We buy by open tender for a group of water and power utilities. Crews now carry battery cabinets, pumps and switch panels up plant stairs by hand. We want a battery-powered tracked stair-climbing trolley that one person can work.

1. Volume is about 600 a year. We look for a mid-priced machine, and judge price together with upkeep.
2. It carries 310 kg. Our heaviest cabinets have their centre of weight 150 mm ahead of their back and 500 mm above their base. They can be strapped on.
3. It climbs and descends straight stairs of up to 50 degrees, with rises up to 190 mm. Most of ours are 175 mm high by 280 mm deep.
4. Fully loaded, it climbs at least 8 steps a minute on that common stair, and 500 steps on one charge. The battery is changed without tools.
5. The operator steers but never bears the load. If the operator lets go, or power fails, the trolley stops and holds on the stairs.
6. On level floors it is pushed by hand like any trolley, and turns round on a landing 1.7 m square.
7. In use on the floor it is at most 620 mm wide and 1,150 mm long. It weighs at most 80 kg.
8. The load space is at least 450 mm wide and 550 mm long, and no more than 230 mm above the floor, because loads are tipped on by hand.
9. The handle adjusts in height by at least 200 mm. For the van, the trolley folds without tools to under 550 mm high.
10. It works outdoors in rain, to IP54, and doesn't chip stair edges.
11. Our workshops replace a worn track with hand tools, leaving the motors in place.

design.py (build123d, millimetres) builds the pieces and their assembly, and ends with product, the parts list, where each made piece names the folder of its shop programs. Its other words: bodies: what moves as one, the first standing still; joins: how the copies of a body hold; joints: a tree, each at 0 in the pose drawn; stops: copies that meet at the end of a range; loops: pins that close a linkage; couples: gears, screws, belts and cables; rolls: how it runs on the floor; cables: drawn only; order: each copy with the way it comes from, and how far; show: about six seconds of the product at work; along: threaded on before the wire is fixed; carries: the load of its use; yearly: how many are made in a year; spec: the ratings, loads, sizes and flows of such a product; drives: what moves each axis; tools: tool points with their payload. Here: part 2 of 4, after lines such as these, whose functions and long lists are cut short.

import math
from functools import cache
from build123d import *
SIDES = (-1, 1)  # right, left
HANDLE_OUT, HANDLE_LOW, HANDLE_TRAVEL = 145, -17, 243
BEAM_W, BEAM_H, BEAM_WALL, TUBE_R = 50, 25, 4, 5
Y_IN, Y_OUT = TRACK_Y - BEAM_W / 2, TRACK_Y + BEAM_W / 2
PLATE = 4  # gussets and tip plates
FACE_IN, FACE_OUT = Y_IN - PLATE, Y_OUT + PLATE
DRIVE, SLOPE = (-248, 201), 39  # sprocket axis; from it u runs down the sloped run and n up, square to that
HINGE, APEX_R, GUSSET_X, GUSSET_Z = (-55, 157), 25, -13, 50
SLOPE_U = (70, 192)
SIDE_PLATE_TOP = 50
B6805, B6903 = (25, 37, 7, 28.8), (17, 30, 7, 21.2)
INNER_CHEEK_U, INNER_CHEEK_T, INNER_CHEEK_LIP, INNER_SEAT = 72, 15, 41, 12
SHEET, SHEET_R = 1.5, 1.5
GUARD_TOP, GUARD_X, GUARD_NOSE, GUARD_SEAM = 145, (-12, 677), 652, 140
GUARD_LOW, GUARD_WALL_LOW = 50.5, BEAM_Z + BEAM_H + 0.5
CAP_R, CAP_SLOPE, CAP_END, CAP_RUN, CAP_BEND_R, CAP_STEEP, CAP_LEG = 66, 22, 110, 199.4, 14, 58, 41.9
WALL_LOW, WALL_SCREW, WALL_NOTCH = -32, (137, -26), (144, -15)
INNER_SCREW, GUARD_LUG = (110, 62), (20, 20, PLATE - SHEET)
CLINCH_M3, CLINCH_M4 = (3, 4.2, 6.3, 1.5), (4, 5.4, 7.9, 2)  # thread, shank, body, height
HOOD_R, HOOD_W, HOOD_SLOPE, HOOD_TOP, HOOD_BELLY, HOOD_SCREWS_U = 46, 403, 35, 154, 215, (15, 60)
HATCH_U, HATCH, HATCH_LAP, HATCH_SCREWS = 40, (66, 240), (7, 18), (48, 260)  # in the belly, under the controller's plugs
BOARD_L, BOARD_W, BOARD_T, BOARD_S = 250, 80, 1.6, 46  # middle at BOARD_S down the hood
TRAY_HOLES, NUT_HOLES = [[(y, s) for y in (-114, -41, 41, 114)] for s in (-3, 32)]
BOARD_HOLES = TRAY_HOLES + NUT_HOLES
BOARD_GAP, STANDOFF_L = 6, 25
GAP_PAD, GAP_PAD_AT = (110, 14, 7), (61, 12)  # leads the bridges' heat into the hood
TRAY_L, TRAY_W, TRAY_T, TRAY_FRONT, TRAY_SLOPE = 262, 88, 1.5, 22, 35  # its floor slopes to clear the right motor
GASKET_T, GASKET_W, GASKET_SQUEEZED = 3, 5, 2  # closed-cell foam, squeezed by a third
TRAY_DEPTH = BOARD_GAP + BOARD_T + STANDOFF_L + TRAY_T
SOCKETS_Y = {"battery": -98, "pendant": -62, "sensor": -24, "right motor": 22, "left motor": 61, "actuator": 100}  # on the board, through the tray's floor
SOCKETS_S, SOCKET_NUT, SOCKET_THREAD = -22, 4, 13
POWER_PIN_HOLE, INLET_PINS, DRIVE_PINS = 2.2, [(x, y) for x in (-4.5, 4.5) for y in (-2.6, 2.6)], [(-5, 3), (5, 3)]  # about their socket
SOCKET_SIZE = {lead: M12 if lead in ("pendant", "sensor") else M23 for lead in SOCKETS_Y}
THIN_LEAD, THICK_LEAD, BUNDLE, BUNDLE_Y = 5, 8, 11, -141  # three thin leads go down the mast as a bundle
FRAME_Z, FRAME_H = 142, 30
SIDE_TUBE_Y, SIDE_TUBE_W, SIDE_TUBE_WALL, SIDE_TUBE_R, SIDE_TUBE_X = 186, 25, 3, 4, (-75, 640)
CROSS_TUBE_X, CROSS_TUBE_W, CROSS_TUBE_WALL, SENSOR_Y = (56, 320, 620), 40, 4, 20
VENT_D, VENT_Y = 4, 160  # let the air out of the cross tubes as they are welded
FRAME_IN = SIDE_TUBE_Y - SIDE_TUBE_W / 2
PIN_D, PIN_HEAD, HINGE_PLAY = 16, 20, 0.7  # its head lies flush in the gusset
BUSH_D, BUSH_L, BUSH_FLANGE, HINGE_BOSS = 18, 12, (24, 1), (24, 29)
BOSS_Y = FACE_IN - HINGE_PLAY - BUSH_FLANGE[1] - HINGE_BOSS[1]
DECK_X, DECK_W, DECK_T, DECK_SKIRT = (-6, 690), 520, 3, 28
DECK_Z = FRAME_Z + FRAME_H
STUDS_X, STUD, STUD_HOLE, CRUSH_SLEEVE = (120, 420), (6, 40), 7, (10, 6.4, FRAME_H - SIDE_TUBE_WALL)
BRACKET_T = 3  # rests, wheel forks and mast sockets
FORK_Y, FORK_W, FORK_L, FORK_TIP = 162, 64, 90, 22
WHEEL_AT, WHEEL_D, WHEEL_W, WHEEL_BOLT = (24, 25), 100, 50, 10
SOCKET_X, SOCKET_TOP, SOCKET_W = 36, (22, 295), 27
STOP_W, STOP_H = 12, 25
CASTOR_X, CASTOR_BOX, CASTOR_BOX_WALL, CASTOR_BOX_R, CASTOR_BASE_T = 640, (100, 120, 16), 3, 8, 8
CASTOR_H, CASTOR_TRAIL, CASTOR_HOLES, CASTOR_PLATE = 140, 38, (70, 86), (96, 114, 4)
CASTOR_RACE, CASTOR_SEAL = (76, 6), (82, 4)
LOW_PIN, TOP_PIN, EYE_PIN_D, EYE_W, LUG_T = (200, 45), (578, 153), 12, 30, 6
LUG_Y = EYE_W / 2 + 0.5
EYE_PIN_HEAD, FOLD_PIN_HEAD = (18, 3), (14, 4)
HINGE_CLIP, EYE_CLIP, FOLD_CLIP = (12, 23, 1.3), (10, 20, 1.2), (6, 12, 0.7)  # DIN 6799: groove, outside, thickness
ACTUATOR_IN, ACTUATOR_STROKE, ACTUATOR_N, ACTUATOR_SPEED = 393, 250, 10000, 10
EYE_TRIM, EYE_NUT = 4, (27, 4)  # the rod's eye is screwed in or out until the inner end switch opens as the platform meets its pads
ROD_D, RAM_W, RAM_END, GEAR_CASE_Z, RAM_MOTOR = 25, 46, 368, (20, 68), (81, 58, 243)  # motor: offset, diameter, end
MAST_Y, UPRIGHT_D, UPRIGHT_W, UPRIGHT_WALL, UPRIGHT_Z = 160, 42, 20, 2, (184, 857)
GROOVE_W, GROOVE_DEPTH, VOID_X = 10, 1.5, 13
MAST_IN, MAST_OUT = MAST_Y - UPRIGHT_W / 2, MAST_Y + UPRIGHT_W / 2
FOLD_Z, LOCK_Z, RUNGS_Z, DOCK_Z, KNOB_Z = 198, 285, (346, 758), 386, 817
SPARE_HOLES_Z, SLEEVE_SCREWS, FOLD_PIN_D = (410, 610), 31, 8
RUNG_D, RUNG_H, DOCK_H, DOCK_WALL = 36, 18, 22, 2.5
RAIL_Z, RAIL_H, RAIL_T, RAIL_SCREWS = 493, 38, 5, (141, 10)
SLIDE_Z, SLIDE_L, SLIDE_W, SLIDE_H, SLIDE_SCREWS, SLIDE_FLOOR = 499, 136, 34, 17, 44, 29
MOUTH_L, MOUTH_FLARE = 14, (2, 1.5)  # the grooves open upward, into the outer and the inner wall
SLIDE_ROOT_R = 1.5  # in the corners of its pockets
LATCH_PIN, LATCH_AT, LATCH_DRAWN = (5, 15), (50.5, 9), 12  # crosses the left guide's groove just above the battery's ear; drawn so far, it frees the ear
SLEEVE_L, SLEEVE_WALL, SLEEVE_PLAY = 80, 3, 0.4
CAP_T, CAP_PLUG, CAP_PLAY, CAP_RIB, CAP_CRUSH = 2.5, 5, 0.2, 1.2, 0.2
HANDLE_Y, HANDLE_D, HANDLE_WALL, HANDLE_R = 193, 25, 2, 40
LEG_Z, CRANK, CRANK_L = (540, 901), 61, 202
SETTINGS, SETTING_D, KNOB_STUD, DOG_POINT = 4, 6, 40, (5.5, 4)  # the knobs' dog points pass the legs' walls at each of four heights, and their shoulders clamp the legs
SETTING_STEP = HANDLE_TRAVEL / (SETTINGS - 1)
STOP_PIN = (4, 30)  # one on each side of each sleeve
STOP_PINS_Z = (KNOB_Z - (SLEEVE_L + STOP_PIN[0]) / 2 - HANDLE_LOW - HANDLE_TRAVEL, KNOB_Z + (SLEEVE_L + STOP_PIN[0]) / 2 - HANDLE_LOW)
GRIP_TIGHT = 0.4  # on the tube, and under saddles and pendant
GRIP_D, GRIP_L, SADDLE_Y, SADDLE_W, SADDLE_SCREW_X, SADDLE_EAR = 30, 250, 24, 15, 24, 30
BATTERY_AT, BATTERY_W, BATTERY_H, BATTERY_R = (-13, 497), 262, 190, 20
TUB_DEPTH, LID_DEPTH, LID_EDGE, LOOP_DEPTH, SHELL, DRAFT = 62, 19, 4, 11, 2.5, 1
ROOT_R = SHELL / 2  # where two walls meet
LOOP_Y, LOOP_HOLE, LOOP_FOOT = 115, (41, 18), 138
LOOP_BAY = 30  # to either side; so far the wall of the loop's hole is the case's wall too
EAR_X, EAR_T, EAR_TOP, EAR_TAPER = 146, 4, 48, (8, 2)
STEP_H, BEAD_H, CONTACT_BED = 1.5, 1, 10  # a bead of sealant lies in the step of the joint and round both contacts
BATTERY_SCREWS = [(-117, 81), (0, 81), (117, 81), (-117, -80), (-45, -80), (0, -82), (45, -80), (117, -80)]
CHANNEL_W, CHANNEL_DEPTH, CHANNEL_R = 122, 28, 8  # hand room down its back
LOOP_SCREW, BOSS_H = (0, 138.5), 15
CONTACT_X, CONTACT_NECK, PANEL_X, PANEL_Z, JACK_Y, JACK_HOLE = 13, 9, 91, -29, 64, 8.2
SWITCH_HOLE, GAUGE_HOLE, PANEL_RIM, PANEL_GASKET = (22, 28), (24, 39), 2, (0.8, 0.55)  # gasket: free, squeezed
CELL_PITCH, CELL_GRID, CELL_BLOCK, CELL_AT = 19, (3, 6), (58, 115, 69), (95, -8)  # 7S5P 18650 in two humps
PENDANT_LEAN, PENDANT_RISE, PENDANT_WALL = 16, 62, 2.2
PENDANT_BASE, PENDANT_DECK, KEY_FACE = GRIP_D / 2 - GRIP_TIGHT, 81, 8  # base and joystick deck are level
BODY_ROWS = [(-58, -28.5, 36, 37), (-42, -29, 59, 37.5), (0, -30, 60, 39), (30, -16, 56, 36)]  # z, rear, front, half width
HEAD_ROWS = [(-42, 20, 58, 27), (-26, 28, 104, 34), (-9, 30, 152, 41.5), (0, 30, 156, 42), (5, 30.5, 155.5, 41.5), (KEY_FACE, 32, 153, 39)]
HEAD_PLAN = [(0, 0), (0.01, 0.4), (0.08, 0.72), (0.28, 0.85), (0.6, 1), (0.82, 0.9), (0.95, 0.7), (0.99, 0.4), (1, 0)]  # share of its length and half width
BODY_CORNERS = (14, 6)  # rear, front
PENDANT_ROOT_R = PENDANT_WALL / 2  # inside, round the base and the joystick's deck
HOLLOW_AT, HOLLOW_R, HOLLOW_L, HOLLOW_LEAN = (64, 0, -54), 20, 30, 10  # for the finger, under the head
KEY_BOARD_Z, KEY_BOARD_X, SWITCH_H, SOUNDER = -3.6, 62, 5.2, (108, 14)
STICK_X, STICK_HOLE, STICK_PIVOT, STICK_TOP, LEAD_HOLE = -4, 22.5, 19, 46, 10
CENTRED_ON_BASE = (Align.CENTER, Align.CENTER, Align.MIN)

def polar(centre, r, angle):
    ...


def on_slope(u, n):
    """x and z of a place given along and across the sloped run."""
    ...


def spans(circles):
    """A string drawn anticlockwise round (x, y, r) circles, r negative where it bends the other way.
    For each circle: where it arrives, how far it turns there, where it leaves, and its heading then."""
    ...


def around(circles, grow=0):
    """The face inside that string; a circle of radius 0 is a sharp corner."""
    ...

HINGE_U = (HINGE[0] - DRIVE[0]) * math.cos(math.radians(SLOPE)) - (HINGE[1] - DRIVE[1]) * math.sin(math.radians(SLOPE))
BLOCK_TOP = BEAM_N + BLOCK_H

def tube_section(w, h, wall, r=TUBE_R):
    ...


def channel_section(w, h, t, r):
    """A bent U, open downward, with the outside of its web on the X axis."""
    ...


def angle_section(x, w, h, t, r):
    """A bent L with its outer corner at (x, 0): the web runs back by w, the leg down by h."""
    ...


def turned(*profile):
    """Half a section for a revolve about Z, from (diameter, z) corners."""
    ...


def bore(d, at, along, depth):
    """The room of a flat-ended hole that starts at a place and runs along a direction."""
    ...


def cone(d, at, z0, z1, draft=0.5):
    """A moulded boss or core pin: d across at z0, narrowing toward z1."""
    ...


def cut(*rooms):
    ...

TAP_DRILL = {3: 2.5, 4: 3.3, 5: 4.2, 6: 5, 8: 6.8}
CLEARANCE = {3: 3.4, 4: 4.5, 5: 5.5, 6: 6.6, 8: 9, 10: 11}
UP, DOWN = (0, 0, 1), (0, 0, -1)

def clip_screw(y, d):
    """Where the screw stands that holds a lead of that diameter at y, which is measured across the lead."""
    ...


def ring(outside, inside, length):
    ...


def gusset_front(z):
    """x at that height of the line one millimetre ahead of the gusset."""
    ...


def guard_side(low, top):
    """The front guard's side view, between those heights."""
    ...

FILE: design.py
def make_left_guard():
    """Top and outer wall. The inner wall is stitch-welded on, where one deep channel would hit the press brake"""
    with BuildPart() as part:
        extrude(Plane.YZ * Pos(0, GUARD_TOP) * angle_section(BEAM_W / 2 + SHEET, BEAM_W + 2 * SHEET, GUARD_TOP, SHEET, SHEET_R), amount=GUARD_X[1], both=True)
        extrude(Plane.XZ * guard_side(GUARD_LOW, GUARD_TOP), amount=BEAM_W, both=True, mode=Mode.INTERSECT)
    return part.part


def make_right_guard():
    with BuildPart() as part:
        add(mirror(make_left_guard(), Plane.XZ, mode=Mode.PRIVATE))
    return part.part


def make_guard_wall():
    with BuildPart() as part:
        extrude(guard_side(GUARD_WALL_LOW, GUARD_TOP - SHEET), amount=SHEET)
    return part.part


CAP_BEND = polar(polar(DRIVE, CAP_RUN, -CAP_SLOPE), CAP_R - CAP_BEND_R, 90 - CAP_SLOPE)


def under_cap(depth):
    """From the cap's front end over its bend and the sprocket to its rear end, so deep under its top."""
    front = polar(polar(CAP_BEND, CAP_BEND_R - depth, 90 - CAP_STEEP), CAP_LEG, -CAP_STEEP)
    return [(*front, 0), (*CAP_BEND, CAP_BEND_R - depth), (*DRIVE, CAP_R - depth), (*polar(polar(DRIVE, CAP_R - depth, CAP_END), 3, CAP_END + 90), 0)]


def make_guard_cap():
    with BuildPart() as part:
        extrude(around(under_cap(0) + [(x, z, -r) for x, z, r in under_cap(SHEET)[::-1]]), amount=BEAM_W / 2 + SHEET, both=True)
    return part.part


def guard_wall(lower_edge, screw, hole):
    """A wall under the cap; lower_edge: corners (u, n) from the rear to the gusset."""
    top, seam = under_cap(SHEET), GUARD_SEAM + 0.5
    top[0] = (*polar(top[0], 2.5, 180 - CAP_STEEP), 0)  # clear of the front guard
    nose = (top[0][0] - (top[0][1] - seam) * math.tan(math.radians(SLOPE)), seam, 0)
    with BuildPart() as part:
        extrude(around([*top, *[(*on_slope(u, n), 0) for u, n in lower_edge], (*HINGE, -APEX_R - 1), (gusset_front(seam), seam, 0), nose]), amount=SHEET)
        with Locations(screw):
            Hole(hole / 2)
    return part.part


def make_outer_wall():
    block, gusset = (SLOPE_U[0] + 2, BLOCK_TOP + 2), HINGE_U - APEX_R - 1
    return guard_wall([(-34, 18), (0, block[1]), block, (block[0], WALL_LOW), (WALL_NOTCH[0], WALL_LOW), WALL_NOTCH, (gusset, WALL_NOTCH[1])], on_slope(*WALL_SCREW), CLEARANCE[4])


def make_inner_wall():
    return guard_wall([(-38, 20), (-15, SIDE_PLATE_TOP + 1), (HINGE_U - APEX_R - 1, SIDE_PLATE_TOP + 1)], on_slope(*INNER_SCREW), CLINCH_M4[1])


def under_hood(depth=0):
    """The hood's flat top in its own frame: X across, Y down the slope from the board's middle, Z inward."""
    x, z = polar(polar((0, 0), HOOD_R - SHEET - depth, 90 - HOOD_SLOPE), BOARD_S, -HOOD_SLOPE)
    inward = polar((0, 0), -1, 90 - HOOD_SLOPE)
    return Plane((x, 0, z), x_dir=(0, 1, 0), z_dir=(inward[0], 0, inward[1]))


def hood_screws():
    """Place and inward direction of the screws in its belly."""
    inward = polar((0, 0), 1, 90 - SLOPE)
    spots = [polar(polar((0, 0), u, -SLOPE), -HOOD_R, 90 - SLOPE) for u in HOOD_SCREWS_U]
    return [((x, s * (FACE_IN - INNER_CHEEK_T / 2), z), (inward[0], 0, inward[1])) for s in SIDES for x, z in spots]


def under_hatch():
    """The belly's outside in the hood's own frame: X down the slope, Y across, Z inward."""
    return Rot(0, SLOPE, 0) * Pos(HATCH_U, 0, -HOOD_R)


def hatch_screws():
    return [(a * HATCH_SCREWS[0] / 2, b * HATCH_SCREWS[1] / 2) for a in SIDES for b in SIDES]


def make_hood():
    """One sheet rolled round the sprocket axis: lid above, belly below."""
    top = lambda r: (*polar(polar((0, 0), r, 90 - HOOD_SLOPE), HOOD_TOP, -HOOD_SLOPE), 0)
    belly = lambda r: (*polar(polar((0, 0), -r, 90 - SLOPE), HOOD_BELLY, -SLOPE), 0)
    inside = HOOD_R - SHEET
    with BuildPart() as part:
        extrude(Plane.XZ * around([top(HOOD_R), (0, 0, HOOD_R), belly(HOOD_R), belly(inside), (0, 0, -inside), top(inside)]), amount=HOOD_W / 2, both=True)
        cut(*[under_hood() * bore(CLEARANCE[3], (*at, 1), DOWN, SHEET + 2) for at in BOARD_HOLES])
        cut(*[bore(CLEARANCE[4], at, along, SHEET + 1) for at, along in hood_screws()])
        cut(*[under_hatch() * bore(CLINCH_M3[1], (*at, -1), UP, SHEET + 2) for at in hatch_screws()])
        with BuildSketch(Plane(under_hatch())):
            RectangleRounded(*HATCH, 8)
        extrude(amount=2 * SHEET, both=True, mode=Mode.SUBTRACT)
    return part.part


def make_hatch_cover():
    with BuildPart() as part:
        with BuildSketch():
            RectangleRounded(HATCH[0] + 2 * HATCH_LAP[0], HATCH[1] + 2 * HATCH_LAP[1], 6)
            with Locations(*hatch_screws()):
                Circle(CLEARANCE[3] / 2, mode=Mode.SUBTRACT)
        extrude(amount=SHEET)
    return part.part


def make_controller_board():
    with BuildPart() as part:
        with BuildSketch():
            Rectangle(BOARD_L, BOARD_W)
            with Locations(*BOARD_HOLES):
                Circle(1.6, mode=Mode.SUBTRACT)
            for lead, pins in (("battery", INLET_PINS), *[(lead, DRIVE_PINS) for lead in DRIVE_LEADS]):
                with Locations((SOCKETS_Y[lead], SOCKETS_S)), Locations(*pins):
                    Circle(POWER_PIN_HOLE / 2, mode=Mode.SUBTRACT)
        extrude(amount=BOARD_T)
    return part.part


def tray_section(inset):
    """From one rim over the three bends to the other, so far inside its outer face."""
    r, half = TRAY_T + SHEET_R, TRAY_W / 2
    brow = half - r - (TRAY_DEPTH - r - TRAY_FRONT) / math.tan(math.radians(TRAY_SLOPE))
    bends = [(half - r, TRAY_FRONT), (brow, TRAY_DEPTH - r), (r - half, TRAY_DEPTH - r)]
    return [(half - inset, GASKET_SQUEEZED, 0), *[(*at, r - inset) for at in bends], (inset - half, GASKET_SQUEEZED, 0)]


def make_controller_tray():
    """The hood's face is at z = 0. Its two ends are welded in."""
    with BuildPart() as part:
        extrude(Plane.YZ * around(tray_section(0) + [(y, z, -r) for y, z, r in tray_section(TRAY_T)[::-1]]), amount=TRAY_L / 2, both=True)
        cut(*[bore(CLEARANCE[3], (*at, TRAY_DEPTH), DOWN, TRAY_T) for at in TRAY_HOLES])
        cut(*[bore(SOCKET_SIZE[lead][0] + 0.4, (y, SOCKETS_S, TRAY_DEPTH), DOWN, TRAY_T) for lead, y in SOCKETS_Y.items()])
    return part.part


def make_tray_end():
    with BuildPart() as part:
        extrude(around(tray_section(TRAY_T)), amount=TRAY_T)
    return part.part


def make_gap_pad():
    with BuildPart() as part:
        Box(*GAP_PAD)
    return part.part


def make_tray_gasket():
    with BuildPart() as part:
        with BuildSketch():
            RectangleRounded(TRAY_L + GASKET_W - TRAY_T, TRAY_W + GASKET_W - TRAY_T, 3)
            Rectangle(TRAY_L - GASKET_W - TRAY_T, TRAY_W - GASKET_W - TRAY_T, mode=Mode.SUBTRACT)
        extrude(amount=GASKET_T)
    return part.part


def make_socket(size):
    """It stands on the board and seals inside the tray's floor, whose outside is at z = 0."""
    d, _, body, flange, _ = size
    foot, seal, mouth = -TRAY_T - STANDOFF_L, -TRAY_T, SOCKET_THREAD
    with BuildPart() as part:
        revolve(turned((0, foot), (body, foot), (body, seal - 3), (flange, seal - 3), (flange, seal), (d, seal), (d, mouth - 0.5), (d - 1, mouth), (d - 4, mouth), (d - 4, 2), (0, 2)), Axis.Z)
        with Locations((0, d / 2 - 2, 2)):  # key
            Box(2, 2, mouth - 3, align=CENTRED_ON_BASE)
    return part.part


def elbow_z(size):
    return SOCKET_THREAD + 4 + size[2] / 2


def make_plug(size):
    """Nose, coupling ring and elbow, placed as its socket; the lead leaves toward +Y."""
    d, _, body, flange, reach = size
    low, mouth = SOCKET_NUT + 1, SOCKET_THREAD
    with BuildPart() as part:
        revolve(turned((0, 3), (d - 5.2, 3), (d - 4.2, 3.5), (d - 4.2, mouth), (d, mouth), (d, low), (flange, low), (flange, mouth + 2), (body, mouth + 3), (body, elbow_z(size) + body / 2 - 2),
                       (body - 4, elbow_z(size) + body / 2), (0, elbow_z(size) + body / 2)), Axis.Z)
        with Locations((0, d / 2 - 2.6, 2)):  # keyway
            Box(2.4, 1.2, mouth - 2, align=CENTRED_ON_BASE, mode=Mode.SUBTRACT)
        add(Solid.make_cone(body / 2 - 1, body / 2 - 2.5, reach, Plane((0, 0, elbow_z(size)), z_dir=(0, 1, 0))))
    return part.part


# Platform

def make_side_tube():
    with BuildPart() as part:
        extrude(Plane.YZ.offset(SIDE_TUBE_X[0]) * tube_section(SIDE_TUBE_W, FRAME_H, SIDE_TUBE_WALL, SIDE_TUBE_R), amount=SIDE_TUBE_X[1] - SIDE_TUBE_X[0])
        cut(bore(HINGE_BOSS[0], (HINGE[0], -SIDE_TUBE_W, 0), (0, 1, 0), 2 * SIDE_TUBE_W))
        cut(*[bore(d, (x, 0, 0), along, FRAME_H) for x in STUDS_X for d, along in ((STUD_HOLE, UP), (CRUSH_SLEEVE[0] + 0.2, DOWN))])
    return part.part


def make_crush_sleeve():
    return ring(*CRUSH_SLEEVE)


def make_tube_plug():
    """Its face is at z = 0, its ribbed shank points to -Z."""
    w, h, r = SIDE_TUBE_W - 2 * SIDE_TUBE_WALL, FRAME_H - 2 * SIDE_TUBE_WALL, SIDE_TUBE_R - SIDE_TUBE_WALL
    with BuildPart() as part:
        with BuildSketch():
            RectangleRounded(SIDE_TUBE_W, FRAME_H, SIDE_TUBE_R)
        extrude(amount=2.5, taper=15)
        extrude(tube_section(w + 0.06, h + 0.06, 2, r), amount=-12)
    return part.part


def make_cross_tube():
    """The two tapped holes in its front take the tilt sensor, or the clip of its lead."""
    with BuildPart() as part:
        extrude(Plane.XZ * tube_section(CROSS_TUBE_W, FRAME_H, CROSS_TUBE_WALL), amount=FRAME_IN, both=True)
        cut(*[bore(4, (CROSS_TUBE_W / 2, s * SENSOR_Y, 0), (-1, 0, 0), CROSS_TUBE_WALL + 1) for s in SIDES])
        cut(*[bore(VENT_D, (CROSS_TUBE_W / 2, s * VENT_Y, 0), (-1, 0, 0), CROSS_TUBE_WALL + 1) for s in SIDES])
    return part.part


def make_hinge_boss():
    d, length = HINGE_BOSS[0] - 0.1, HINGE_BOSS[1]
    with BuildPart() as part:
        revolve(turned((BUSH_D, 0), (d, 0), (d, length - 0.5), (d - 1, length), (BUSH_D + 0.6, length), (BUSH_D, length - 0.3)), Axis.Z)
    return part.part


HINGE_GRIP, EYE_GRIP, FOLD_GRIP = Y_OUT - BOSS_Y + BUSH_FLANGE[1] + HINGE_PLAY, 2 * (LUG_Y + LUG_T) + 0.7, SOCKET_W + 0.7
PIN_PLAY = 0.04


def clipped_pin(d, grip, clip, head):
    """z = 0 is under the head; the clip's groove begins at the end of the grip."""
    d, groove = d - PIN_PLAY, grip + clip[2] + 0.1
    end = groove + 0.25 * clip[1]
    with BuildPart() as part:
        revolve(turned((0, -head[1]), (head[0] - 2, -head[1]), (head[0], 1 - head[1]), (head[0], 0), (d, 0), (d, end - 0.5), (d - 1, end), (0, end)), Axis.Z)
        revolve(turned((clip[0], grip), (d, grip), (d, groove), (clip[0], groove)), Axis.Z, mode=Mode.SUBTRACT)
    return part.part


WHEEL_JOURNAL = (B6903[0] - 0.02, BEAM_W - 0.5)  # for the lug wheel, between gusset and side plate


def make_hinge_pin():
    d, length = WHEEL_JOURNAL
    with BuildPart() as part:
        add(clipped_pin(PIN_D, HINGE_GRIP, HINGE_CLIP, (PIN_HEAD - PIN_PLAY, PLATE)))
        revolve(turned((0, 0), (d, 0), (d, length - 1), (PIN_D - PIN_PLAY, length), (0, length)), Axis.Z)
    return part.part


def make_eye_pin():
    return clipped_pin(EYE_PIN_D, EYE_GRIP, EYE_CLIP, EYE_PIN_HEAD)


def make_fold_pin():
    return clipped_pin(FOLD_PIN_D, FOLD_GRIP, FOLD_CLIP, FOLD_PIN_HEAD)


def make_upper_lug():
    front = CROSS_TUBE_X[2] - CROSS_TUBE_W / 2 - TOP_PIN[0]
    low, high = FRAME_Z + TUBE_R - TOP_PIN[1], DECK_Z - TUBE_R - TOP_PIN[1]
    with BuildPart() as part:
        extrude(around([(0, 0, 13), (front, low, 0), (front, high, 0)]), amount=LUG_T)
        Hole(EYE_PIN_D / 2)
    return part.part


def make_fork_half():
    """Two are butt-welded along their webs, where one deep fork would hit the press brake"""
    axle, shoulder, half = (0, WHEEL_AT[1] - FRAME_Z), -4 * BRACKET_T, FORK_L / 2
    with BuildPart() as part:
        extrude(Plane.YZ * angle_section(FORK_W / 2, FORK_W / 2, FRAME_Z, BRACKET_T, BRACKET_T), amount=half, both=True)
        with BuildSketch(Plane.XZ):
            add(around([(-half, 0, 0), (-half, shoulder, 0), (*axle, FORK_TIP), (half, shoulder, 0), (half, 0, 0)]))
            with Locations(axle):
                Circle(WHEEL_BOLT / 2 + 0.15, mode=Mode.SUBTRACT)
        extrude(amount=FORK_W, both=True, mode=Mode.INTERSECT)
    return part.part


def make_socket_cheek():
    """Two cheeks and a back make a socket that is open to the front, so that the mast folds down on the deck."""
    front, top = SOCKET_TOP
    with BuildPart() as part:
        with BuildSketch():
            Polygon((-SOCKET_X, FRAME_Z), (SOCKET_X, FRAME_Z), (SOCKET_X, DECK_Z + DECK_T), (front, top), (-SOCKET_X, top), align=None)
            with Locations((0, FOLD_Z), (0, LOCK_Z)):
                Circle(FOLD_PIN_D / 2 + 0.15, mode=Mode.SUBTRACT)
        extrude(amount=BRACKET_T)
    return part.part


SOCKET_GAP, STOP_T = SOCKET_W - 2 * BRACKET_T, SOCKET_X - BRACKET_T - UPRIGHT_D / 2


def make_socket_back():
    with BuildPart() as part:
        Box(SOCKET_TOP[1] - FRAME_Z, SOCKET_GAP, BRACKET_T, align=(Align.MIN, Align.CENTER, Align.MIN))
    return part.part


def make_mast_stop():
    """Takes the load that leans on the mast"""
    with BuildPart() as part:
        Box(STOP_T, STOP_W, STOP_H, align=CENTRED_ON_BASE)
    return part.part


def make_castor_box():
    with BuildPart() as part:
        extrude(tube_section(*CASTOR_BOX[:2], CASTOR_BOX_WALL, CASTOR_BOX_R), amount=CASTOR_BOX[2])
    return part.part


def make_castor_lid():
    """Keeps water out of the box"""
    with BuildPart() as part:
        with BuildSketch():
            RectangleRounded(*CASTOR_BOX[:2], CASTOR_BOX_R)
        extrude(amount=CASTOR_BOX_WALL)
    return part.part


def castor_holes():
    return [(a * CASTOR_HOLES[0] / 2, b * CASTOR_HOLES[1] / 2) for a in SIDES for b in SIDES]


def make_castor_base():
    with BuildPart() as part:
        with BuildSketch():
            RectangleRounded(*CASTOR_BOX[:2], CASTOR_BOX_R)
            with Locations(*castor_holes()):
                Circle(4, mode=Mode.SUBTRACT)
        extrude(amount=CASTOR_BASE_T)
    return part.part


def make_deck():
    """Top at z = 0, with skirts at the sides and the front, and notches for the mast sockets."""
    (rear, front), flat = DECK_X, 2 * DECK_T
    with BuildPart() as part:
        extrude(Plane.YZ.offset(rear) * channel_section(DECK_W, DECK_SKIRT, DECK_T, DECK_T), amount=front - flat - rear)
        fillet(part.edges().filter_by(Axis.Y).group_by(Axis.Z)[0].group_by(Axis.X)[0], 8)
        extrude(Plane.XZ * angle_section(front, DECK_SKIRT, DECK_SKIRT, DECK_T, DECK_T), amount=DECK_W / 2 - flat, both=True)
        with Locations(*[(0, s * MAST_Y) for s in SIDES]):
            Box(2 * SOCKET_X + 2, SOCKET_W + 2, 2 * DECK_T, mode=Mode.SUBTRACT)
        with Locations(*[(x, s * SIDE_TUBE_Y) for s in SIDES for x in STUDS_X]):  # flush clinch studs
            Hole(STUD[0] / 2)
    return part.part


def make_tilt_sensor():
    with BuildPart() as part:
        with BuildSketch():
            RectangleRounded(2 * SENSOR_Y + 12, 22, 4)
            with Locations((-SENSOR_Y, 0), (SENSOR_Y, 0)):
                Circle(CLEARANCE[4] / 2, mode=Mode.SUBTRACT)
        extrude(amount=3)
        with BuildSketch():
            RectangleRounded(2 * SENSOR_Y - 12, 22, 3)
        extrude(amount=16)
    return part.part


HUB_L = FORK_W - 2 * BRACKET_T


def make_wheel(hole=16.1):
    half, web = WHEEL_W / 2, WHEEL_W / 2 - 8
    side = [(WHEEL_D, half - 7), (WHEEL_D - 3, half - 2), (WHEEL_D - 10, half), (74, half), (70, web), (40, web), (38, half), (hole, half)]
    with BuildPart() as part:
        revolve(turned(*side, *[(d, -z) for d, z in side[::-1]]), Axis.Z)
        fillet([e for e in part.edges().filter_by(GeomType.CIRCLE) if e.radius > WHEEL_D / 2 - 6], 4)
    return part.part


def make_wheel_hub():
    """The wheel's bearing races and spacer, which the axle bolt clamps."""
    side = [(22, WHEEL_W / 2 + 0.1), (22, HUB_L / 2), (WHEEL_BOLT + 0.2, HUB_L / 2)]
    with BuildPart() as part:
        revolve(turned((16, side[0][1]), *side, *[(d, -z) for d, z in side[::-1]], (16, -side[0][1])), Axis.Z)
    return part.part


CASTOR_AXLE = (-CASTOR_TRAIL, 0, WHEEL_D / 2 - CASTOR_H)


def make_castor_plate():
    t, (race, high) = CASTOR_PLATE[2], CASTOR_RACE
    with BuildPart() as part:
        with BuildSketch():
            RectangleRounded(*CASTOR_PLATE[:2], 8)
            with Locations(*castor_holes()):
                Circle(CLEARANCE[8] / 2, mode=Mode.SUBTRACT)
        extrude(amount=-t)
        revolve(turned((0, -t), (race, -t), (race, -t - high), (14, -t - high), (14, -t - 14.2), (24, -t - 14.2), (20, -t - 18), (0, -t - 18)), Axis.Z)  # race and king pin
    return part.part


def make_castor_seal():
    (race, high), (d, wide) = CASTOR_RACE, CASTOR_SEAL
    top = -CASTOR_PLATE[2] - high + wide / 2
    with BuildPart() as part:
        revolve(turned((race, top), (d - 2, top), (d, top - 1), (d, top - wide), (race, top - wide)), Axis.Z)
    return part.part


def make_castor_fork():
    top, axle = -CASTOR_PLATE[2] - 11, (CASTOR_AXLE[0], CASTOR_AXLE[2])
    with BuildPart() as part:
        extrude(Plane.YZ * Pos(0, top) * channel_section(FORK_W, CASTOR_H, BRACKET_T, BRACKET_T), amount=WHEEL_D, both=True)
        with BuildSketch(Plane.XZ):
            add(around([(-30, top, 0), (-30, top - 8, 0), (*axle, 16), (22, top - 8, 0), (22, top, 0)]))
        extrude(amount=FORK_W, both=True, mode=Mode.INTERSECT)
        revolve(turned((0, top), (70, top), (72, top + 4.9), (0, top + 4.9)), Axis.Z)
        Cylinder(7.1, -2 * top + 10, mode=Mode.SUBTRACT)
        with Locations(Plane(CASTOR_AXLE, z_dir=(0, 1, 0))):
            Cylinder(8, HUB_L)
            Cylinder(WHEEL_BOLT / 2, FORK_W + 20)
        for s in SIDES:  # spacer, and the axle's head or nut
            with BuildSketch(Plane((axle[0], s * (WHEEL_W / 2 + 0.1), axle[1]), z_dir=(0, s, 0))):
                RegularPolygon(8, 6, major_radius=False)
            extrude(amount=(FORK_W - WHEEL_W) / 2 + 7)
    return part.part


def make_actuator():
    """Rear eye at the origin, rod along Z, motor beside it at +Y."""
    (low, high), (offset, d, end) = GEAR_CASE_Z, RAM_MOTOR
    with BuildPart() as part:
        with BuildSketch(Plane.XZ):
            add(around([(0, 0, EYE_W / 2), (EYE_W / 2, low, 0), (-EYE_W / 2, low, 0)]))
            Circle(EYE_PIN_D / 2, mode=Mode.SUBTRACT)
        extrude(amount=EYE_W / 2, both=True)
        seam = (low + high) / 2
        for z0, z1, inset in ((low, seam - 0.5, 0), (seam - 0.5, seam + 0.5, 0.8), (seam + 0.5, high, 0)):  # the two halves of the gear case
            with BuildSketch(Plane.XY.offset(z0)):
                with Locations((0, offset / 2 - 3)):
                    RectangleRounded(72 - 2 * inset, offset + 70 - 2 * inset, 16 - inset)
            extrude(amount=z1 - z0)
        with Locations((0, offset / 2 - 3, high)):
            with GridLocations(56, offset + 54, 2, 2):
                Cylinder(3.5, 5)
        with BuildSketch(Plane.XY.offset(high)):
            RectangleRounded(RAM_W, RAM_W, 6)
        extrude(amount=RAM_END - high)
        with BuildSketch(Plane.XY.offset(RAM_END)):  # end cap with its wiper and screws
            RectangleRounded(RAM_W + 3, RAM_W + 3, 5)
        extrude(amount=-28)
        with Locations((0, 0, RAM_END)):
            Cylinder(ROD_D / 2 + 4, 4)
            with GridLocations(36, 36, 2, 2):
                Cylinder(3.5, 6)
        with Locations((0, offset, high)):
            Cylinder(d / 2, end - high, align=CENTRED_ON_BASE)
        fillet(part.edges().filter_by(GeomType.CIRCLE).filter_by_position(Axis.Z, end - 0.1, end + 0.1), 3)
        cut(bore(ROD_D + 0.2, (0, 0, high - 5), UP, RAM_END))
    return part.part


def make_actuator_rod():
    """Its eye is at the origin, the eye's lock nut behind it."""
    with BuildPart() as part:
        Cylinder(ROD_D / 2, ACTUATOR_IN - GEAR_CASE_Z[1] + 5, align=(Align.CENTER, Align.CENTER, Align.MAX))
        add(Pos(0, 0, -ROD_D / 2 - 1 - EYE_NUT[1]) * hexagon(*EYE_NUT))
        with Locations(Plane.XZ):
            Cylinder(ROD_D / 2 + 1, EYE_W)
            Cylinder(EYE_PIN_D / 2, EYE_W, mode=Mode.SUBTRACT)
    return part.part


# Mast

VOID = (2 * (UPRIGHT_D / 2 - UPRIGHT_WALL - VOID_X), UPRIGHT_W - 2 * UPRIGHT_WALL)


def upright_section():
    with BuildSketch() as section:
        RectangleRounded(UPRIGHT_D, UPRIGHT_W, 1.5)
        with Locations((0, -UPRIGHT_W / 2), (0, UPRIGHT_W / 2)):
            Rectangle(GROOVE_W, 2 * GROOVE_DEPTH, mode=Mode.SUBTRACT)
        with Locations((-VOID_X, 0), (VOID_X, 0)):
            RectangleRounded(*VOID, 1, mode=Mode.SUBTRACT)
        RectangleRounded(GROOVE_W, VOID[1] - 2 * GROOVE_DEPTH, 0.5, mode=Mode.SUBTRACT)
    return section.sketch


def upright_holes():
    """Height and diameter of the cross holes."""
    m8 = [LOCK_Z, *RUNGS_Z, KNOB_Z - SLEEVE_SCREWS, KNOB_Z, KNOB_Z + SLEEVE_SCREWS]
    return [(FOLD_Z, FOLD_PIN_D + 0.1), (DOCK_Z, CLEARANCE[5]), *[(z, 8.5) for z in m8], *[(z, 8) for z in SPARE_HOLES_Z], *[(SLIDE_Z + s * SLIDE_SCREWS, 4) for s in SIDES]]


def make_upright():
    with BuildPart() as part:
        extrude(Plane.XY.offset(UPRIGHT_Z[0]) * upright_section(), amount=UPRIGHT_Z[1] - UPRIGHT_Z[0])
        cut(*[bore(d, (0, -UPRIGHT_W, z), (0, 1, 0), 2 * UPRIGHT_W) for z, d in upright_holes()])
    return part.part


def rung_section():
    with BuildSketch() as section:
        RectangleRounded(RUNG_D, RUNG_H, 1.5)
        with Locations((-11.5, 0), (11.5, 0)):
            RectangleRounded(8, RUNG_H - 5, 1, mode=Mode.SUBTRACT)
        Circle(TAP_DRILL[8] / 2, mode=Mode.SUBTRACT)
    return section.sketch


RUNG_THREAD, DOCK_THREAD = 19, 15


def make_rung():
    with BuildPart() as part:
        extrude(rung_section(), amount=MAST_IN, both=True)
        cut(*[bore(8, (0, 0, s * MAST_IN), (0, 0, -s), RUNG_THREAD) for s in SIDES])
    return part.part


CLIP_PILOT, CLIP_PILOT_AT = (2.8, 3), (-RUNG_D / 2, 0, -clip_screw(BUNDLE_Y, BUNDLE))


def make_lower_rung():
    """Its back takes the clip of the leads"""
    with BuildPart() as part:
        add(make_rung())
        cut(bore(CLIP_PILOT[0], CLIP_PILOT_AT, (1, 0, 0), CLIP_PILOT[1]))
    return part.part


def dock_section():
    """A channel, open below, with a screw port on a stem."""
    with BuildSketch() as section:
        with Locations((0, DOCK_H / 2)):
            add(channel_section(UPRIGHT_D, DOCK_H, DOCK_WALL, 0.5))
        Rectangle(DOCK_WALL + 0.5, DOCK_H / 2, align=(Align.CENTER, Align.MIN))
        Circle(5)
        Circle(TAP_DRILL[5] / 2, mode=Mode.SUBTRACT)
    return section.sketch


def make_dock():
    with BuildPart() as part:
        extrude(dock_section(), amount=MAST_IN, both=True)
        cut(*[bore(5, (0, 0, s * MAST_IN), (0, 0, -s), DOCK_THREAD) for s in SIDES])
        cut(*[bore(CONTACT_NECK, (BATTERY_AT[0], DOCK_H / 2, s * CONTACT_X), (0, -1, 0), DOCK_WALL + 1) for s in SIDES])
    return part.part


def rail_screws():
    return [(a * RAIL_SCREWS[0], b * RAIL_SCREWS[1]) for a in SIDES for b in SIDES]


def make_rail():
    with BuildPart() as part:
        Box(2 * MAST_IN - 1, RAIL_H, RAIL_T, align=CENTRED_ON_BASE)
        with Locations(*rail_screws()):
            Hole(1.6)
    return part.part


SLEEVE_FOOT = HANDLE_Y - MAST_OUT


def sleeve_section():
    """About the handle's leg; the tongue at -Y lies in the upright's groove."""
    r = (HANDLE_D + SLEEVE_PLAY) / 2 + SLEEVE_WALL
    with BuildSketch() as section:
        add(around([(0, 0, r), (1 - r, 1 - SLEEVE_FOOT, 1), (r - 1, 1 - SLEEVE_FOOT, 1)]))
        with Locations((0, -SLEEVE_FOOT)):
            Rectangle(GROOVE_W - 0.4, 2 * GROOVE_DEPTH - 0.4)
        Circle(r - SLEEVE_WALL, mode=Mode.SUBTRACT)
    return section.sketch


def make_sleeve():
    with BuildPart() as part:
        extrude(sleeve_section(), amount=SLEEVE_L / 2, both=True)
        cut(*[bore(8, (0, 0, z), (0, -1, 0), 2 * SLEEVE_FOOT) for z in (-SLEEVE_SCREWS, 0, SLEEVE_SCREWS)])
    return part.part

def make_mast_cap():
    """Its top is at z = 0; two hollow plugs press into the upright with ribs that crush."""
    with BuildPart() as part:
        with BuildSketch(Plane.XY.offset(-CAP_T)):
            RectangleRounded(UPRIGHT_D, UPRIGHT_W, 1.5)
        extrude(amount=CAP_T, taper=2)
        for x in (-VOID_X, VOID_X):
            with BuildSketch(Plane((x, 0, -CAP_T), x_dir=(1, 0, 0), z_dir=DOWN)):
                RectangleRounded(VOID[0] - 2 * CAP_PLAY, VOID[1] - 2 * CAP_PLAY, 1.2)
            extrude(amount=CAP_PLUG, taper=0.5)
            ribs = [(x + a * (VOID[0] / 2 + CAP_CRUSH - CAP_RIB / 2), b * VOID[1] / 4) for a in SIDES for b in SIDES]
            add([cone(CAP_RIB, at, -CAP_T, -CAP_T - CAP_PLUG, 1) for at in ribs])
            with BuildSketch(Plane((x, 0, -CAP_T - CAP_PLUG), x_dir=(1, 0, 0), z_dir=UP)):
                RectangleRounded(VOID[0] - 3.4, VOID[1] - 3.4, 1)
            extrude(amount=CAP_PLUG, taper=1, mode=Mode.SUBTRACT)
    return part.part


SLIDE_PILOT = (2.3, 13)


def slide_side_holes():
    """Pilots for the rail's screws, through two walls and from both sides, so that it serves either upright."""
    return [((a * SLIDE_W / 2, RAIL_Z - SLIDE_Z + b * RAIL_SCREWS[1], MAST_IN - RAIL_SCREWS[0]), (-a, 0, 0)) for a in SIDES for b in SIDES]


def slide_pocket(corners, depth):
    """The room between the guide's walls, from their top down; corners: x, y and radius."""
    with BuildPart() as part:
        extrude(Plane.XY.offset(SLIDE_H) * around(corners), amount=depth, dir=DOWN, taper=0.5)
        fillet(part.edges().group_by(Axis.Z)[0], SLIDE_ROOT_R)
    return part.part


def battery_guide_moulding():
    """Its back lies on the upright at z = 0 and Y is up; the battery's ear slides between two walls onto a rib, where one corner stays square for its end."""
    groove, wall, base, r = -BATTERY_AT[0] - EAR_T / 2, 2.9, 3, SLIDE_ROOT_R + 0.3
    near, far, seat, under, top = groove - EAR_T / 2 - 0.4, groove + EAR_T / 2 + 0.4, -SLIDE_FLOOR - 0.1, -SLIDE_FLOOR - 3, SLIDE_L / 2 + 0.2
    with BuildPart() as part:
        with BuildSketch():
            Rectangle(SLIDE_W, SLIDE_L)
        extrude(amount=SLIDE_H, taper=0.5)
        middle = near - wall
        cut(slide_pocket([(r - middle, seat + r, r), (middle - r, seat + r, r), (middle, SLIDE_L, 0), (-middle, SLIDE_L, 0)], SLIDE_H - base))
        cut(*[slide_pocket([(x0, -SLIDE_L, 0), (x1, -SLIDE_L, 0), (x1 - r, under - r, r), (x0 + r, under - r, r)], SLIDE_H - base) for x0, x1 in ((-far, -near), (-middle, middle), (near, far))])
        mouth = [(far + MOUTH_FLARE[0], top, 0), (far + MOUTH_FLARE[0], SLIDE_L, 0), (near - MOUTH_FLARE[1], SLIDE_L, 0), (near - MOUTH_FLARE[1], top, 0)]
        track = slide_pocket([(near + r, seat + r, r), (far, seat, 0), (far, top - MOUTH_L, 0), *mouth, (near, top - MOUTH_L, 0)], SLIDE_H - base)
        cut(track, track.mirror(Plane.YZ))
        add([cone(7.6, (0, s * SLIDE_SCREWS), base, SLIDE_H) for s in SIDES])
        cut(*[cone(2.9, (0, s * SLIDE_SCREWS), SLIDE_H, 0) for s in SIDES])
        with BuildSketch(Plane.YZ):
            Polygon((-SLIDE_L / 2, 0), (SLIDE_L / 2, 0), (SLIDE_L / 2, 7), (SLIDE_L / 2 - 20, SLIDE_H), (20 - SLIDE_L / 2, SLIDE_H), (-SLIDE_L / 2, 7), align=None)
        extrude(amount=SLIDE_W, both=True, mode=Mode.INTERSECT)
    return part.part


def make_battery_guide():
    with BuildPart() as part:
        add(battery_guide_moulding())
        cut(*[bore(SLIDE_PILOT[0], at, along, SLIDE_PILOT[1]) for at, along in slide_side_holes()])
        cut(*[bore(LATCH_PIN[0] + 0.1, (a * SLIDE_W / 2, *LATCH_AT), (-a, 0, 0), SLIDE_PILOT[1]) for a in SIDES])
    return part.part


def make_battery_pin():
    """It bears at z = 0; the shank points to -Z. Its spring ball and tether are left off"""
    d, length = LATCH_PIN
    with BuildPart() as part:
        revolve(turned((0, -length), (d - 1, -length), (d, 0.5 - length), (d, 0), (12, 0), (12, 4), (8, 7), (12, 10), (12, 15), (11, 16), (0, 16)), Axis.Z)
    return part.part


def make_handle_knob():
    """The stud's point is at the origin, the knob toward +Z."""
    hub, (dog, reach) = KNOB_STUD, DOG_POINT
    with BuildPart() as part:
        with BuildSketch(Plane.XY.offset(hub + 9)) as grip:
            Circle(27)
            with PolarLocations(32, 8, 22.5):
                Circle(8.5, mode=Mode.SUBTRACT)
        extrude(amount=12)
        chamfer(part.edges().group_by(Axis.Z)[-1], 1)
        revolve(turned((0, 0), (dog - 1, 0), (dog, 0.5), (dog, reach), (8, reach), (8, hub), (16, hub), (20, hub + 9), (0, hub + 9)), Axis.Z)
    return part.part


LOCK_STUD = 35


def make_lock_knob():
    """It bears at z = 0; the stud points to -Z."""
    with BuildPart() as part:
        with BuildSketch(Plane.XZ):
            with BuildLine():
                Polyline((0, 36), (0, -LOCK_STUD), (3.5, -LOCK_STUD), (4, 0.5 - LOCK_STUD), (4, 0), (9, 0), (9, 9), (25, 9), (25, 12))
                TangentArc((25, 12), (0, 36), tangent=(0, 1))
            make_face()
        revolve(axis=Axis.Z)
        with PolarLocations(30, 8):
            Cylinder(7.5, 80, mode=Mode.SUBTRACT)
    return part.part


# Handle

GRIP_AT = polar((0, LEG_Z[1]), CRANK_L, 90 + CRANK)


def setting_holes():
    return [((0, s * (HANDLE_Y - HANDLE_D / 2), KNOB_Z - HANDLE_LOW - k * SETTING_STEP), (0, s, 0)) for s in SIDES for k in range(SETTINGS)]


def make_handle():
    """Two spring pins through each leg meet the sleeve at the ends of its travel."""
    corners = [(0, HANDLE_Y, LEG_Z[0]), (0, HANDLE_Y, LEG_Z[1]), (GRIP_AT[0], HANDLE_Y, GRIP_AT[1])]
    with BuildPart() as part:
        with BuildLine():
            FilletPolyline(*[(x, -y, z) for x, y, z in corners], *corners[::-1], radius=HANDLE_R)
        with BuildSketch(Plane((0, -HANDLE_Y, LEG_Z[0]))):
            Circle(HANDLE_D / 2)
            Circle(HANDLE_D / 2 - HANDLE_WALL, mode=Mode.SUBTRACT)
        sweep()
        cut(*[bore(STOP_PIN[0], (-HANDLE_D, s * HANDLE_Y, z), (1, 0, 0), 2 * HANDLE_D) for s in SIDES for z in STOP_PINS_Z])
        cut(*[bore(SETTING_D, at, along, 2 * HANDLE_WALL) for at, along in setting_holes()])
    return part.part


def make_saddle():
    """Its ears lie under the pendant; it squeezes the grip."""
    r, ear, t = GRIP_D / 2 - GRIP_TIGHT, PENDANT_BASE, SHEET
    bend = (r + t + SHEET_R, ear - t - SHEET_R)
    outside = [(-SADDLE_EAR, ear - t, 0), (-bend[0], bend[1], -SHEET_R), (0, 0, r + t), (*bend, -SHEET_R), (SADDLE_EAR, ear - t, 0)]
    inside = [(SADDLE_EAR, ear, 0), (*bend, SHEET_R + t), (0, 0, -r), (-bend[0], bend[1], SHEET_R + t), (-SADDLE_EAR, ear, 0)]
    with BuildPart() as part:
        extrude(Plane.XZ * around(outside + inside), amount=SADDLE_W / 2, both=True)
        with Locations((-SADDLE_SCREW_X, 0), (SADDLE_SCREW_X, 0)):
            Hole(CLEARANCE[4] / 2)
    return part.part


# Battery

SLANT = math.tan(math.radians(DRAFT))


def case_body(depth, inset=0, edge=8):
    """Half the case as a drafted solid, from the joint face to that z; with inset, the room inside."""
    with BuildPart() as part:
        with BuildSketch():
            RectangleRounded(BATTERY_W - 2 * inset, BATTERY_H - 2 * inset, BATTERY_R - inset)
        extrude(amount=math.copysign(abs(depth) - inset, depth), taper=DRAFT)
        fillet(part.edges().group_by(Axis.Z)[0 if depth < 0 else -1], edge - inset)
        if depth < 0:
            floor, half, r = depth + CHANNEL_DEPTH + inset, CHANNEL_W / 2 + inset, CHANNEL_R + inset
            lip = (half + CHANNEL_DEPTH * SLANT + edge - inset, depth + edge, inset - edge)
            channel = [(half - r, floor - r, r), (r - half, floor - r, r), (-lip[0], *lip[1:]), (-lip[0] - 1, depth + inset - 0.1, 0), (0, depth - 5, 0), (lip[0] + 1, depth + inset - 0.1, 0), lip]
            if inset == SHELL:  # rounded where the channel meets the end walls
                _, _, start, lean = spans(channel)[1]
                x, z = polar(start, CHANNEL_DEPTH, lean)
                extrude(Plane.XZ * around([*channel[:2], (x, z, 0), (-x, z, 0)]), amount=BATTERY_H, both=True, mode=Mode.SUBTRACT)
                fillet(part.edges(Select.NEW), ROOT_R)
            extrude(Plane.XZ * around(channel), amount=BATTERY_H, both=True, mode=Mode.SUBTRACT)
    return part.part


def loop_body(depth, inset=0):
    """Half the carrying loop; with inset, the channel inside it."""
    top, foot, end = BATTERY_H / 2, LOOP_FOOT / 2, math.copysign(abs(depth) - inset, depth)
    circles = [(foot - 1, top - 6, 4), (foot, top + 17, -18), (27, LOOP_Y, 24), (0, LOOP_Y - 41, 70), (-27, LOOP_Y, 24), (-foot, top + 17, -18), (1 - foot, top - 6, 4)]
    levels = ((0, 0), (end, abs(end) * SLANT))
    with BuildPart() as part:
        loft([Plane.XY.offset(z) * around(circles, -inset - lean) for z, lean in levels], ruled=True)
        for z, lean in levels:
            with BuildSketch(Plane.XY.offset(z)):
                with Locations((0, LOOP_Y)):
                    Ellipse(LOOP_HOLE[0] + inset + lean, LOOP_HOLE[1] + inset + lean)
        loft(ruled=True, mode=Mode.SUBTRACT)
        with Locations((0, top - LID_EDGE - 1, 0)):
            Box(BATTERY_W, BATTERY_H, 4 * LID_DEPTH, align=(Align.CENTER, Align.MAX, Align.CENTER), mode=Mode.SUBTRACT)
        for s in SIDES if inset else ():  # the case's wall runs on under each leg, and turns up to the hole's wall
            for z, lean in levels:
                near, far = LOOP_BAY - lean, LOOP_BAY + inset + lean
                with BuildSketch(Plane.XY.offset(z)):
                    Polygon(*[(s * x, y) for x, y in ((near, 0), (LOOP_FOOT, 0), (LOOP_FOOT, top + lean), (far, top + lean), (far, LOOP_Y), (near, LOOP_Y))][::s], align=None)
            loft(ruled=True, mode=Mode.SUBTRACT)
        if inset == SHELL:
            floor = part.edges().group_by(Axis.Z)[0 if depth < 0 else -1]
            fillet([e for e in floor if e.geom_type == GeomType.ELLIPSE or e.center().Y > top + 2 * SHELL], ROOT_R)
    return part.part


def loop_root():
    """The blend from the tub's top into the back of the loop, which carries the battery."""
    y, z, r = BATTERY_H / 2 - LOOP_DEPTH * SLANT, -LOOP_DEPTH, ROOT_R
    with BuildPart() as part:
        with BuildSketch(Plane.YZ):
            with Locations((y + (r - 1) / 2, z - (r - 1) / 2)):
                Rectangle(r + 1, r + 1)
            with Locations((y + r, z - r)):
                Circle(r, mode=Mode.SUBTRACT)
        extrude(amount=LOOP_FOOT / 2 - 9, both=True)
    return part.part


def sealed_outline(inset):
    with BuildSketch() as outline:
        Rectangle(2 * (LOOP_BAY + SHELL - inset), LOOP_Y, align=(Align.CENTER, Align.MIN))
        with Locations((0, LOOP_Y)):
            Ellipse(LOOP_HOLE[0] + inset, LOOP_HOLE[1] + inset, mode=Mode.SUBTRACT)
        RectangleRounded(BATTERY_W - 2 * inset, BATTERY_H - 2 * inset, BATTERY_R - inset)
    return outline.sketch


def joint_step(play, over=0):
    """The inner half of the wall, by which the lid enters the tub."""
    return sealed_outline(SHELL / 2 + play) - sealed_outline(SHELL + over)


def contact_notches(d=CONTACT_BED, over=1):
    return [bore(d, (s * CONTACT_X, -BATTERY_H / 2 - over, 0), (0, 1, 0), SHELL + 2 * over) for s in SIDES]


def make_battery_seal():
    """The bead of sealant as it has set."""
    with BuildPart() as part:
        extrude(Plane.XY.offset(-STEP_H) * joint_step(-0.1), amount=-BEAD_H)
        add(contact_notches(over=0))
        cut(*contact_notches(CONTACT_NECK - 0.1))
    return part.part


def cell_ribs(floor, way):
    """Ribs under each hump of the cell block, and a fence at its ends."""
    w, h, t = CELL_BLOCK
    gap = (TUB_DEPTH + LID_DEPTH - 2 * SHELL - t) / 2
    ribs = []
    for x in [s * CELL_AT[0] + k * CELL_PITCH * 0.7 for s in SIDES for k in SIDES]:
        with BuildPart() as rib:
            with BuildSketch(Plane.XY.offset(floor)):
                with Locations((x, CELL_AT[1])):
                    Rectangle(1.6, h + 10)
            extrude(amount=way * (gap + 5), taper=0.5)
            with BuildSketch(Plane.XY.offset(floor + way * (gap + 5))):
                with Locations((x, CELL_AT[1])):
                    Rectangle(4, h + 0.6)
            extrude(amount=-way * 5, taper=1, mode=Mode.SUBTRACT)
        ribs.append(rib.part)
    return ribs


def panel_windows(reach=4 * SHELL):
    """The openings in the tub's top for the switch and the charge gauge."""
    return [Solid.make_box(w, reach, d, Plane((x - w / 2, BATTERY_H / 2 - 2 * SHELL, PANEL_Z - d / 2))) for x, (w, d) in ((-PANEL_X, SWITCH_HOLE), (PANEL_X, GAUGE_HOLE))]


def tub_floor(x):
    return SHELL - TUB_DEPTH + (CHANNEL_DEPTH if abs(x) < CHANNEL_W / 2 else 0)


def battery_tub_moulding():
    with BuildPart() as part:
        add([case_body(-TUB_DEPTH), loop_body(-LOOP_DEPTH), loop_root()])
        cut(case_body(-TUB_DEPTH, SHELL), loop_body(-LOOP_DEPTH, SHELL))
        extrude(joint_step(-0.1, 1), amount=-STEP_H - BEAD_H, mode=Mode.SUBTRACT)
        add([*cell_ribs(SHELL - TUB_DEPTH, 1), cone(6.4, LOOP_SCREW, SHELL - LOOP_DEPTH, 0), *[cone(6.6, at, tub_floor(at[0]), top) for at, top in lid_wells()[:-1]]])
        cut(cone(2.4, LOOP_SCREW, 0, 2 - LOOP_DEPTH), *[cone(2.4, at, top, tub_floor(at[0])) for at, top in lid_wells()[:-1]], *contact_notches(), *panel_windows())
    return part.part


def make_battery_tub():
    with BuildPart() as part:
        add(battery_tub_moulding())
        cut(bore(JACK_HOLE, (BATTERY_W / 2, JACK_Y, PANEL_Z), (-1, 0, 0), 2 * SHELL))  # charging socket
    return part.part


WELL_D = 7.6


def lid_wells():
    """Place of each screw and the z of its well's underside."""
    return [(at, tub_floor(at[0]) + BOSS_H) for at in BATTERY_SCREWS] + [(LOOP_SCREW, 0)]


def battery_ear():
    """Its lower end is tapered to find the guide's groove."""
    low, (long, thinner) = SLIDE_Z - SLIDE_FLOOR - BATTERY_AT[1], EAR_TAPER
    with BuildPart() as part:
        with BuildSketch():
            with Locations((0, (EAR_TOP + low) / 2)):
                Rectangle(16, EAR_TOP - low)
        extrude(amount=EAR_T, taper=0.5)
        split(bisect_by=Plane((0, low + long, EAR_T), z_dir=(0, -thinner, long)), keep=Keep.BOTTOM)
    return part.part


def make_battery_lid():
    with BuildPart() as part:
        add([case_body(LID_DEPTH, edge=LID_EDGE), loop_body(LID_DEPTH)])
        for s in SIDES:
            add(Pos(s * (EAR_X - 8), 0) * battery_ear())
            fillet([e for e in part.edges(Select.NEW) if e.length > EAR_T + 1 and e.center().Z > 0], ROOT_R)
        cut(case_body(LID_DEPTH, SHELL, LID_EDGE), loop_body(LID_DEPTH, SHELL))
        extrude(joint_step(0.1), amount=-STEP_H)
        add([*cell_ribs(LID_DEPTH - SHELL, -1), *[cone(WELL_D + (3.6 if z else 1.6), at, LID_DEPTH - SHELL, z) for at, z in lid_wells()]])
        cut(*[cone(WELL_D if z else 6.2, at, LID_DEPTH, z + SHELL) for at, z in lid_wells()], *[bore(3.2, (*at, z), UP, SHELL) for at, z in lid_wells()], *contact_notches())
    return part.part


def make_cell_block():
    """35 cells in two humps on one holder, their nickel strips welded on."""
    w, h, t = CELL_BLOCK
    with BuildPart() as part:
        with Locations(*[Pos(s * CELL_AT[0], 0) * cell for s in SIDES for cell in GridLocations(CELL_PITCH, CELL_PITCH, *CELL_GRID).local_locations][:-1]):
            Cylinder(9.15, t - 4)
        with Locations(*[(s * CELL_AT[0], 0, 4 - t / 2) for s in SIDES]):
            Box(w, h, 8)
        with Locations((0, 0, t / 2 - 4)):
            Box(2 * CELL_AT[0] + w, h, 8)
    return part.part


def make_protection_board():
    with BuildPart() as part:
        Box(80, 56, 2, align=CENTRED_ON_BASE)
        Box(60, 44, 9, align=CENTRED_ON_BASE)
    return part.part


def make_contact_socket():
    """Lies in the joint of the case, a flange on each side of the wall."""
    with BuildPart() as part:
        revolve(turned((4, -0.6), (6, -1.6), (12, -1.6), (12, -0.1), (CONTACT_NECK - 0.1, -0.1), (CONTACT_NECK - 0.1, SHELL + 0.3), (12, SHELL + 0.3), (12, 5), (8, 5), (8, 22), (0, 22), (0, 17), (4, 17)), Axis.Z)
    return part.part


def make_contact_pin():
    with BuildPart() as part:
        revolve(turned((0, -10), (CONTACT_NECK - 1, -10), (CONTACT_NECK + 0.7, -DOCK_WALL - 0.1), (CONTACT_NECK - 0.1, -DOCK_WALL - 0.1), (CONTACT_NECK - 0.1, 0), (12, 0), (12, 1.5), (3.96, 1.5), (3.96, 16.5), (1.5, 19.5), (0, 19.5)), Axis.Z)
    return part.part


def snap_in(hole, deep):
    """A panel unit's rim and body, with a spring barb on two sides; the rim lies on its gasket at z = 0."""
    w, d, barb = hole[0] - 0.2, hole[1] - 0.2, -PANEL_GASKET[1] - SHELL - 0.05
    with BuildPart() as part:
        with BuildSketch():
            RectangleRounded(hole[0] + 2 * PANEL_RIM, hole[1] + 2 * PANEL_RIM, 1.5)
        extrude(amount=2)
        Box(w, d, deep, align=(Align.CENTER, Align.CENTER, Align.MAX))
        with BuildSketch(Plane.XZ):
            Polygon((-w / 2 - 0.5, barb), (-w / 2, -9), (w / 2, -9), (w / 2 + 0.5, barb), align=None)
        extrude(amount=3, both=True)
    return part.part


def make_panel_gasket(hole):
    with BuildPart() as part:
        with BuildSketch():
            RectangleRounded(hole[0] + 2 * PANEL_RIM, hole[1] + 2 * PANEL_RIM, 1.5)
            Rectangle(*hole, mode=Mode.SUBTRACT)
        extrude(amount=PANEL_GASKET[0])
    return part.part


def make_rocker_switch():
    with BuildPart() as part:
        add(snap_in(SWITCH_HOLE, 14))
        with Locations((0, -6, -14), (0, 6, -14)):
            Box(6.3, 0.8, 14)
        with BuildSketch(Plane.YZ):
            Polygon((-11, 2), (11, 2), (11, 6), (0, 3.6), (-11, 3), align=None)
        extrude(amount=8.5, both=True)
    return part.part


def make_charge_gauge():
    with BuildPart() as part:
        add(snap_in(GAUGE_HOLE, 12))
        with Locations((0, 0, 2)):
            Box(GAUGE_HOLE[0] - 6, GAUGE_HOLE[1] - 6, 1, mode=Mode.SUBTRACT)
    return part.part


def make_charge_socket():
    with BuildPart() as part:
        revolve(turned((0, -13), (6.5, -13), (6.5, -8), (8, -8), (8, 0), (10, 0), (10, 2), (5.6, 2), (5.6, -7), (2, -7), (2, 0), (0, 0)), Axis.Z)
    return part.part


def make_charge_cap():
    """Pushed over the socket's flange, down to the case. Its tether is left off"""
    with BuildPart() as part:
        revolve(turned((9.8, 0), (13, 0), (13, 2.5), (11.5, 3.5), (0, 3.5), (0, 2.1), (9.8, 2.1)), Axis.Z)
    return part.part


# Pendant

LEVEL = Pos(0, 0, -PENDANT_RISE) * Rot(0, PENDANT_LEAN, 0)  # the grip's level frame in the pendant's own


def body_plan(z, rear, front, half, inset):
    a, b = [r - inset for r in BODY_CORNERS]
    return Plane.XY.offset(z) * around([(rear + a, a - half, a), (front - b, b - half, b), (front - b, half - b, b), (rear + a, half - a, a)])


def head_plan(z, rear, front, half):
    side = [(rear + t * (front - rear), w * half, z) for t, w in HEAD_PLAN]
    return Face(Wire([Edge.make_spline([*[(x, -y, z) for x, y, z in side], *side[-2:0:-1]], periodic=True, parameters=list(range(2 * len(side) - 1)))]))


def finger_hollow(r):
    with BuildPart() as part:
        with BuildSketch():
            SlotCenterToCenter(2 * HOLLOW_L, 2 * r)
            split(bisect_by=Plane.XZ)
        revolve(axis=Axis.X)
    return Pos(*HOLLOW_AT) * Rot(0, -HOLLOW_LEAN, 0) * Pos(HOLLOW_L, 0, 0) * part.part


@cache
def pendant_body(side, inset=0):
    """What lies above (1) or below (-1) the joint face; with inset, the room inside."""
    body = [(z, rear + inset * 1.1, front - inset * 1.3, half - inset) for z, rear, front, half in BODY_ROWS if z * side >= 0]
    head = [(z - inset * side * bool(z) * (1 if z != 5 else 0.6), rear + inset, front - inset * (1 if z > -5 else 0.6), half - inset) for z, rear, front, half in HEAD_ROWS if z * side >= 0]
    with BuildPart() as part:
        loft([body_plan(*row, inset) for row in body], ruled=True)
        level = Plane(LEVEL * Pos(0, 0, PENDANT_DECK - inset if side > 0 else PENDANT_BASE + inset))
        split(bisect_by=level, keep=Keep.BOTTOM if side > 0 else Keep.TOP)
        if inset == PENDANT_WALL:
            fillet(part.faces().filter_by(level).edges(), PENDANT_ROOT_R)
        loft([head_plan(*row) for row in head], ruled=True)
        if side < 0:
            cut(finger_hollow(HOLLOW_R + inset))
    return part.part


WELL_TOP, PENDANT_WELL = KEY_BOARD_Z, 6.2


def lead_notch():
    return bore(LEAD_HOLE, (BODY_ROWS[2][1] - 2, 0, 0), (1, 0, 0), 7.5)


def saddle_screws():
    return [(a * SADDLE_SCREW_X, b * SADDLE_Y) for a in SIDES for b in SIDES]
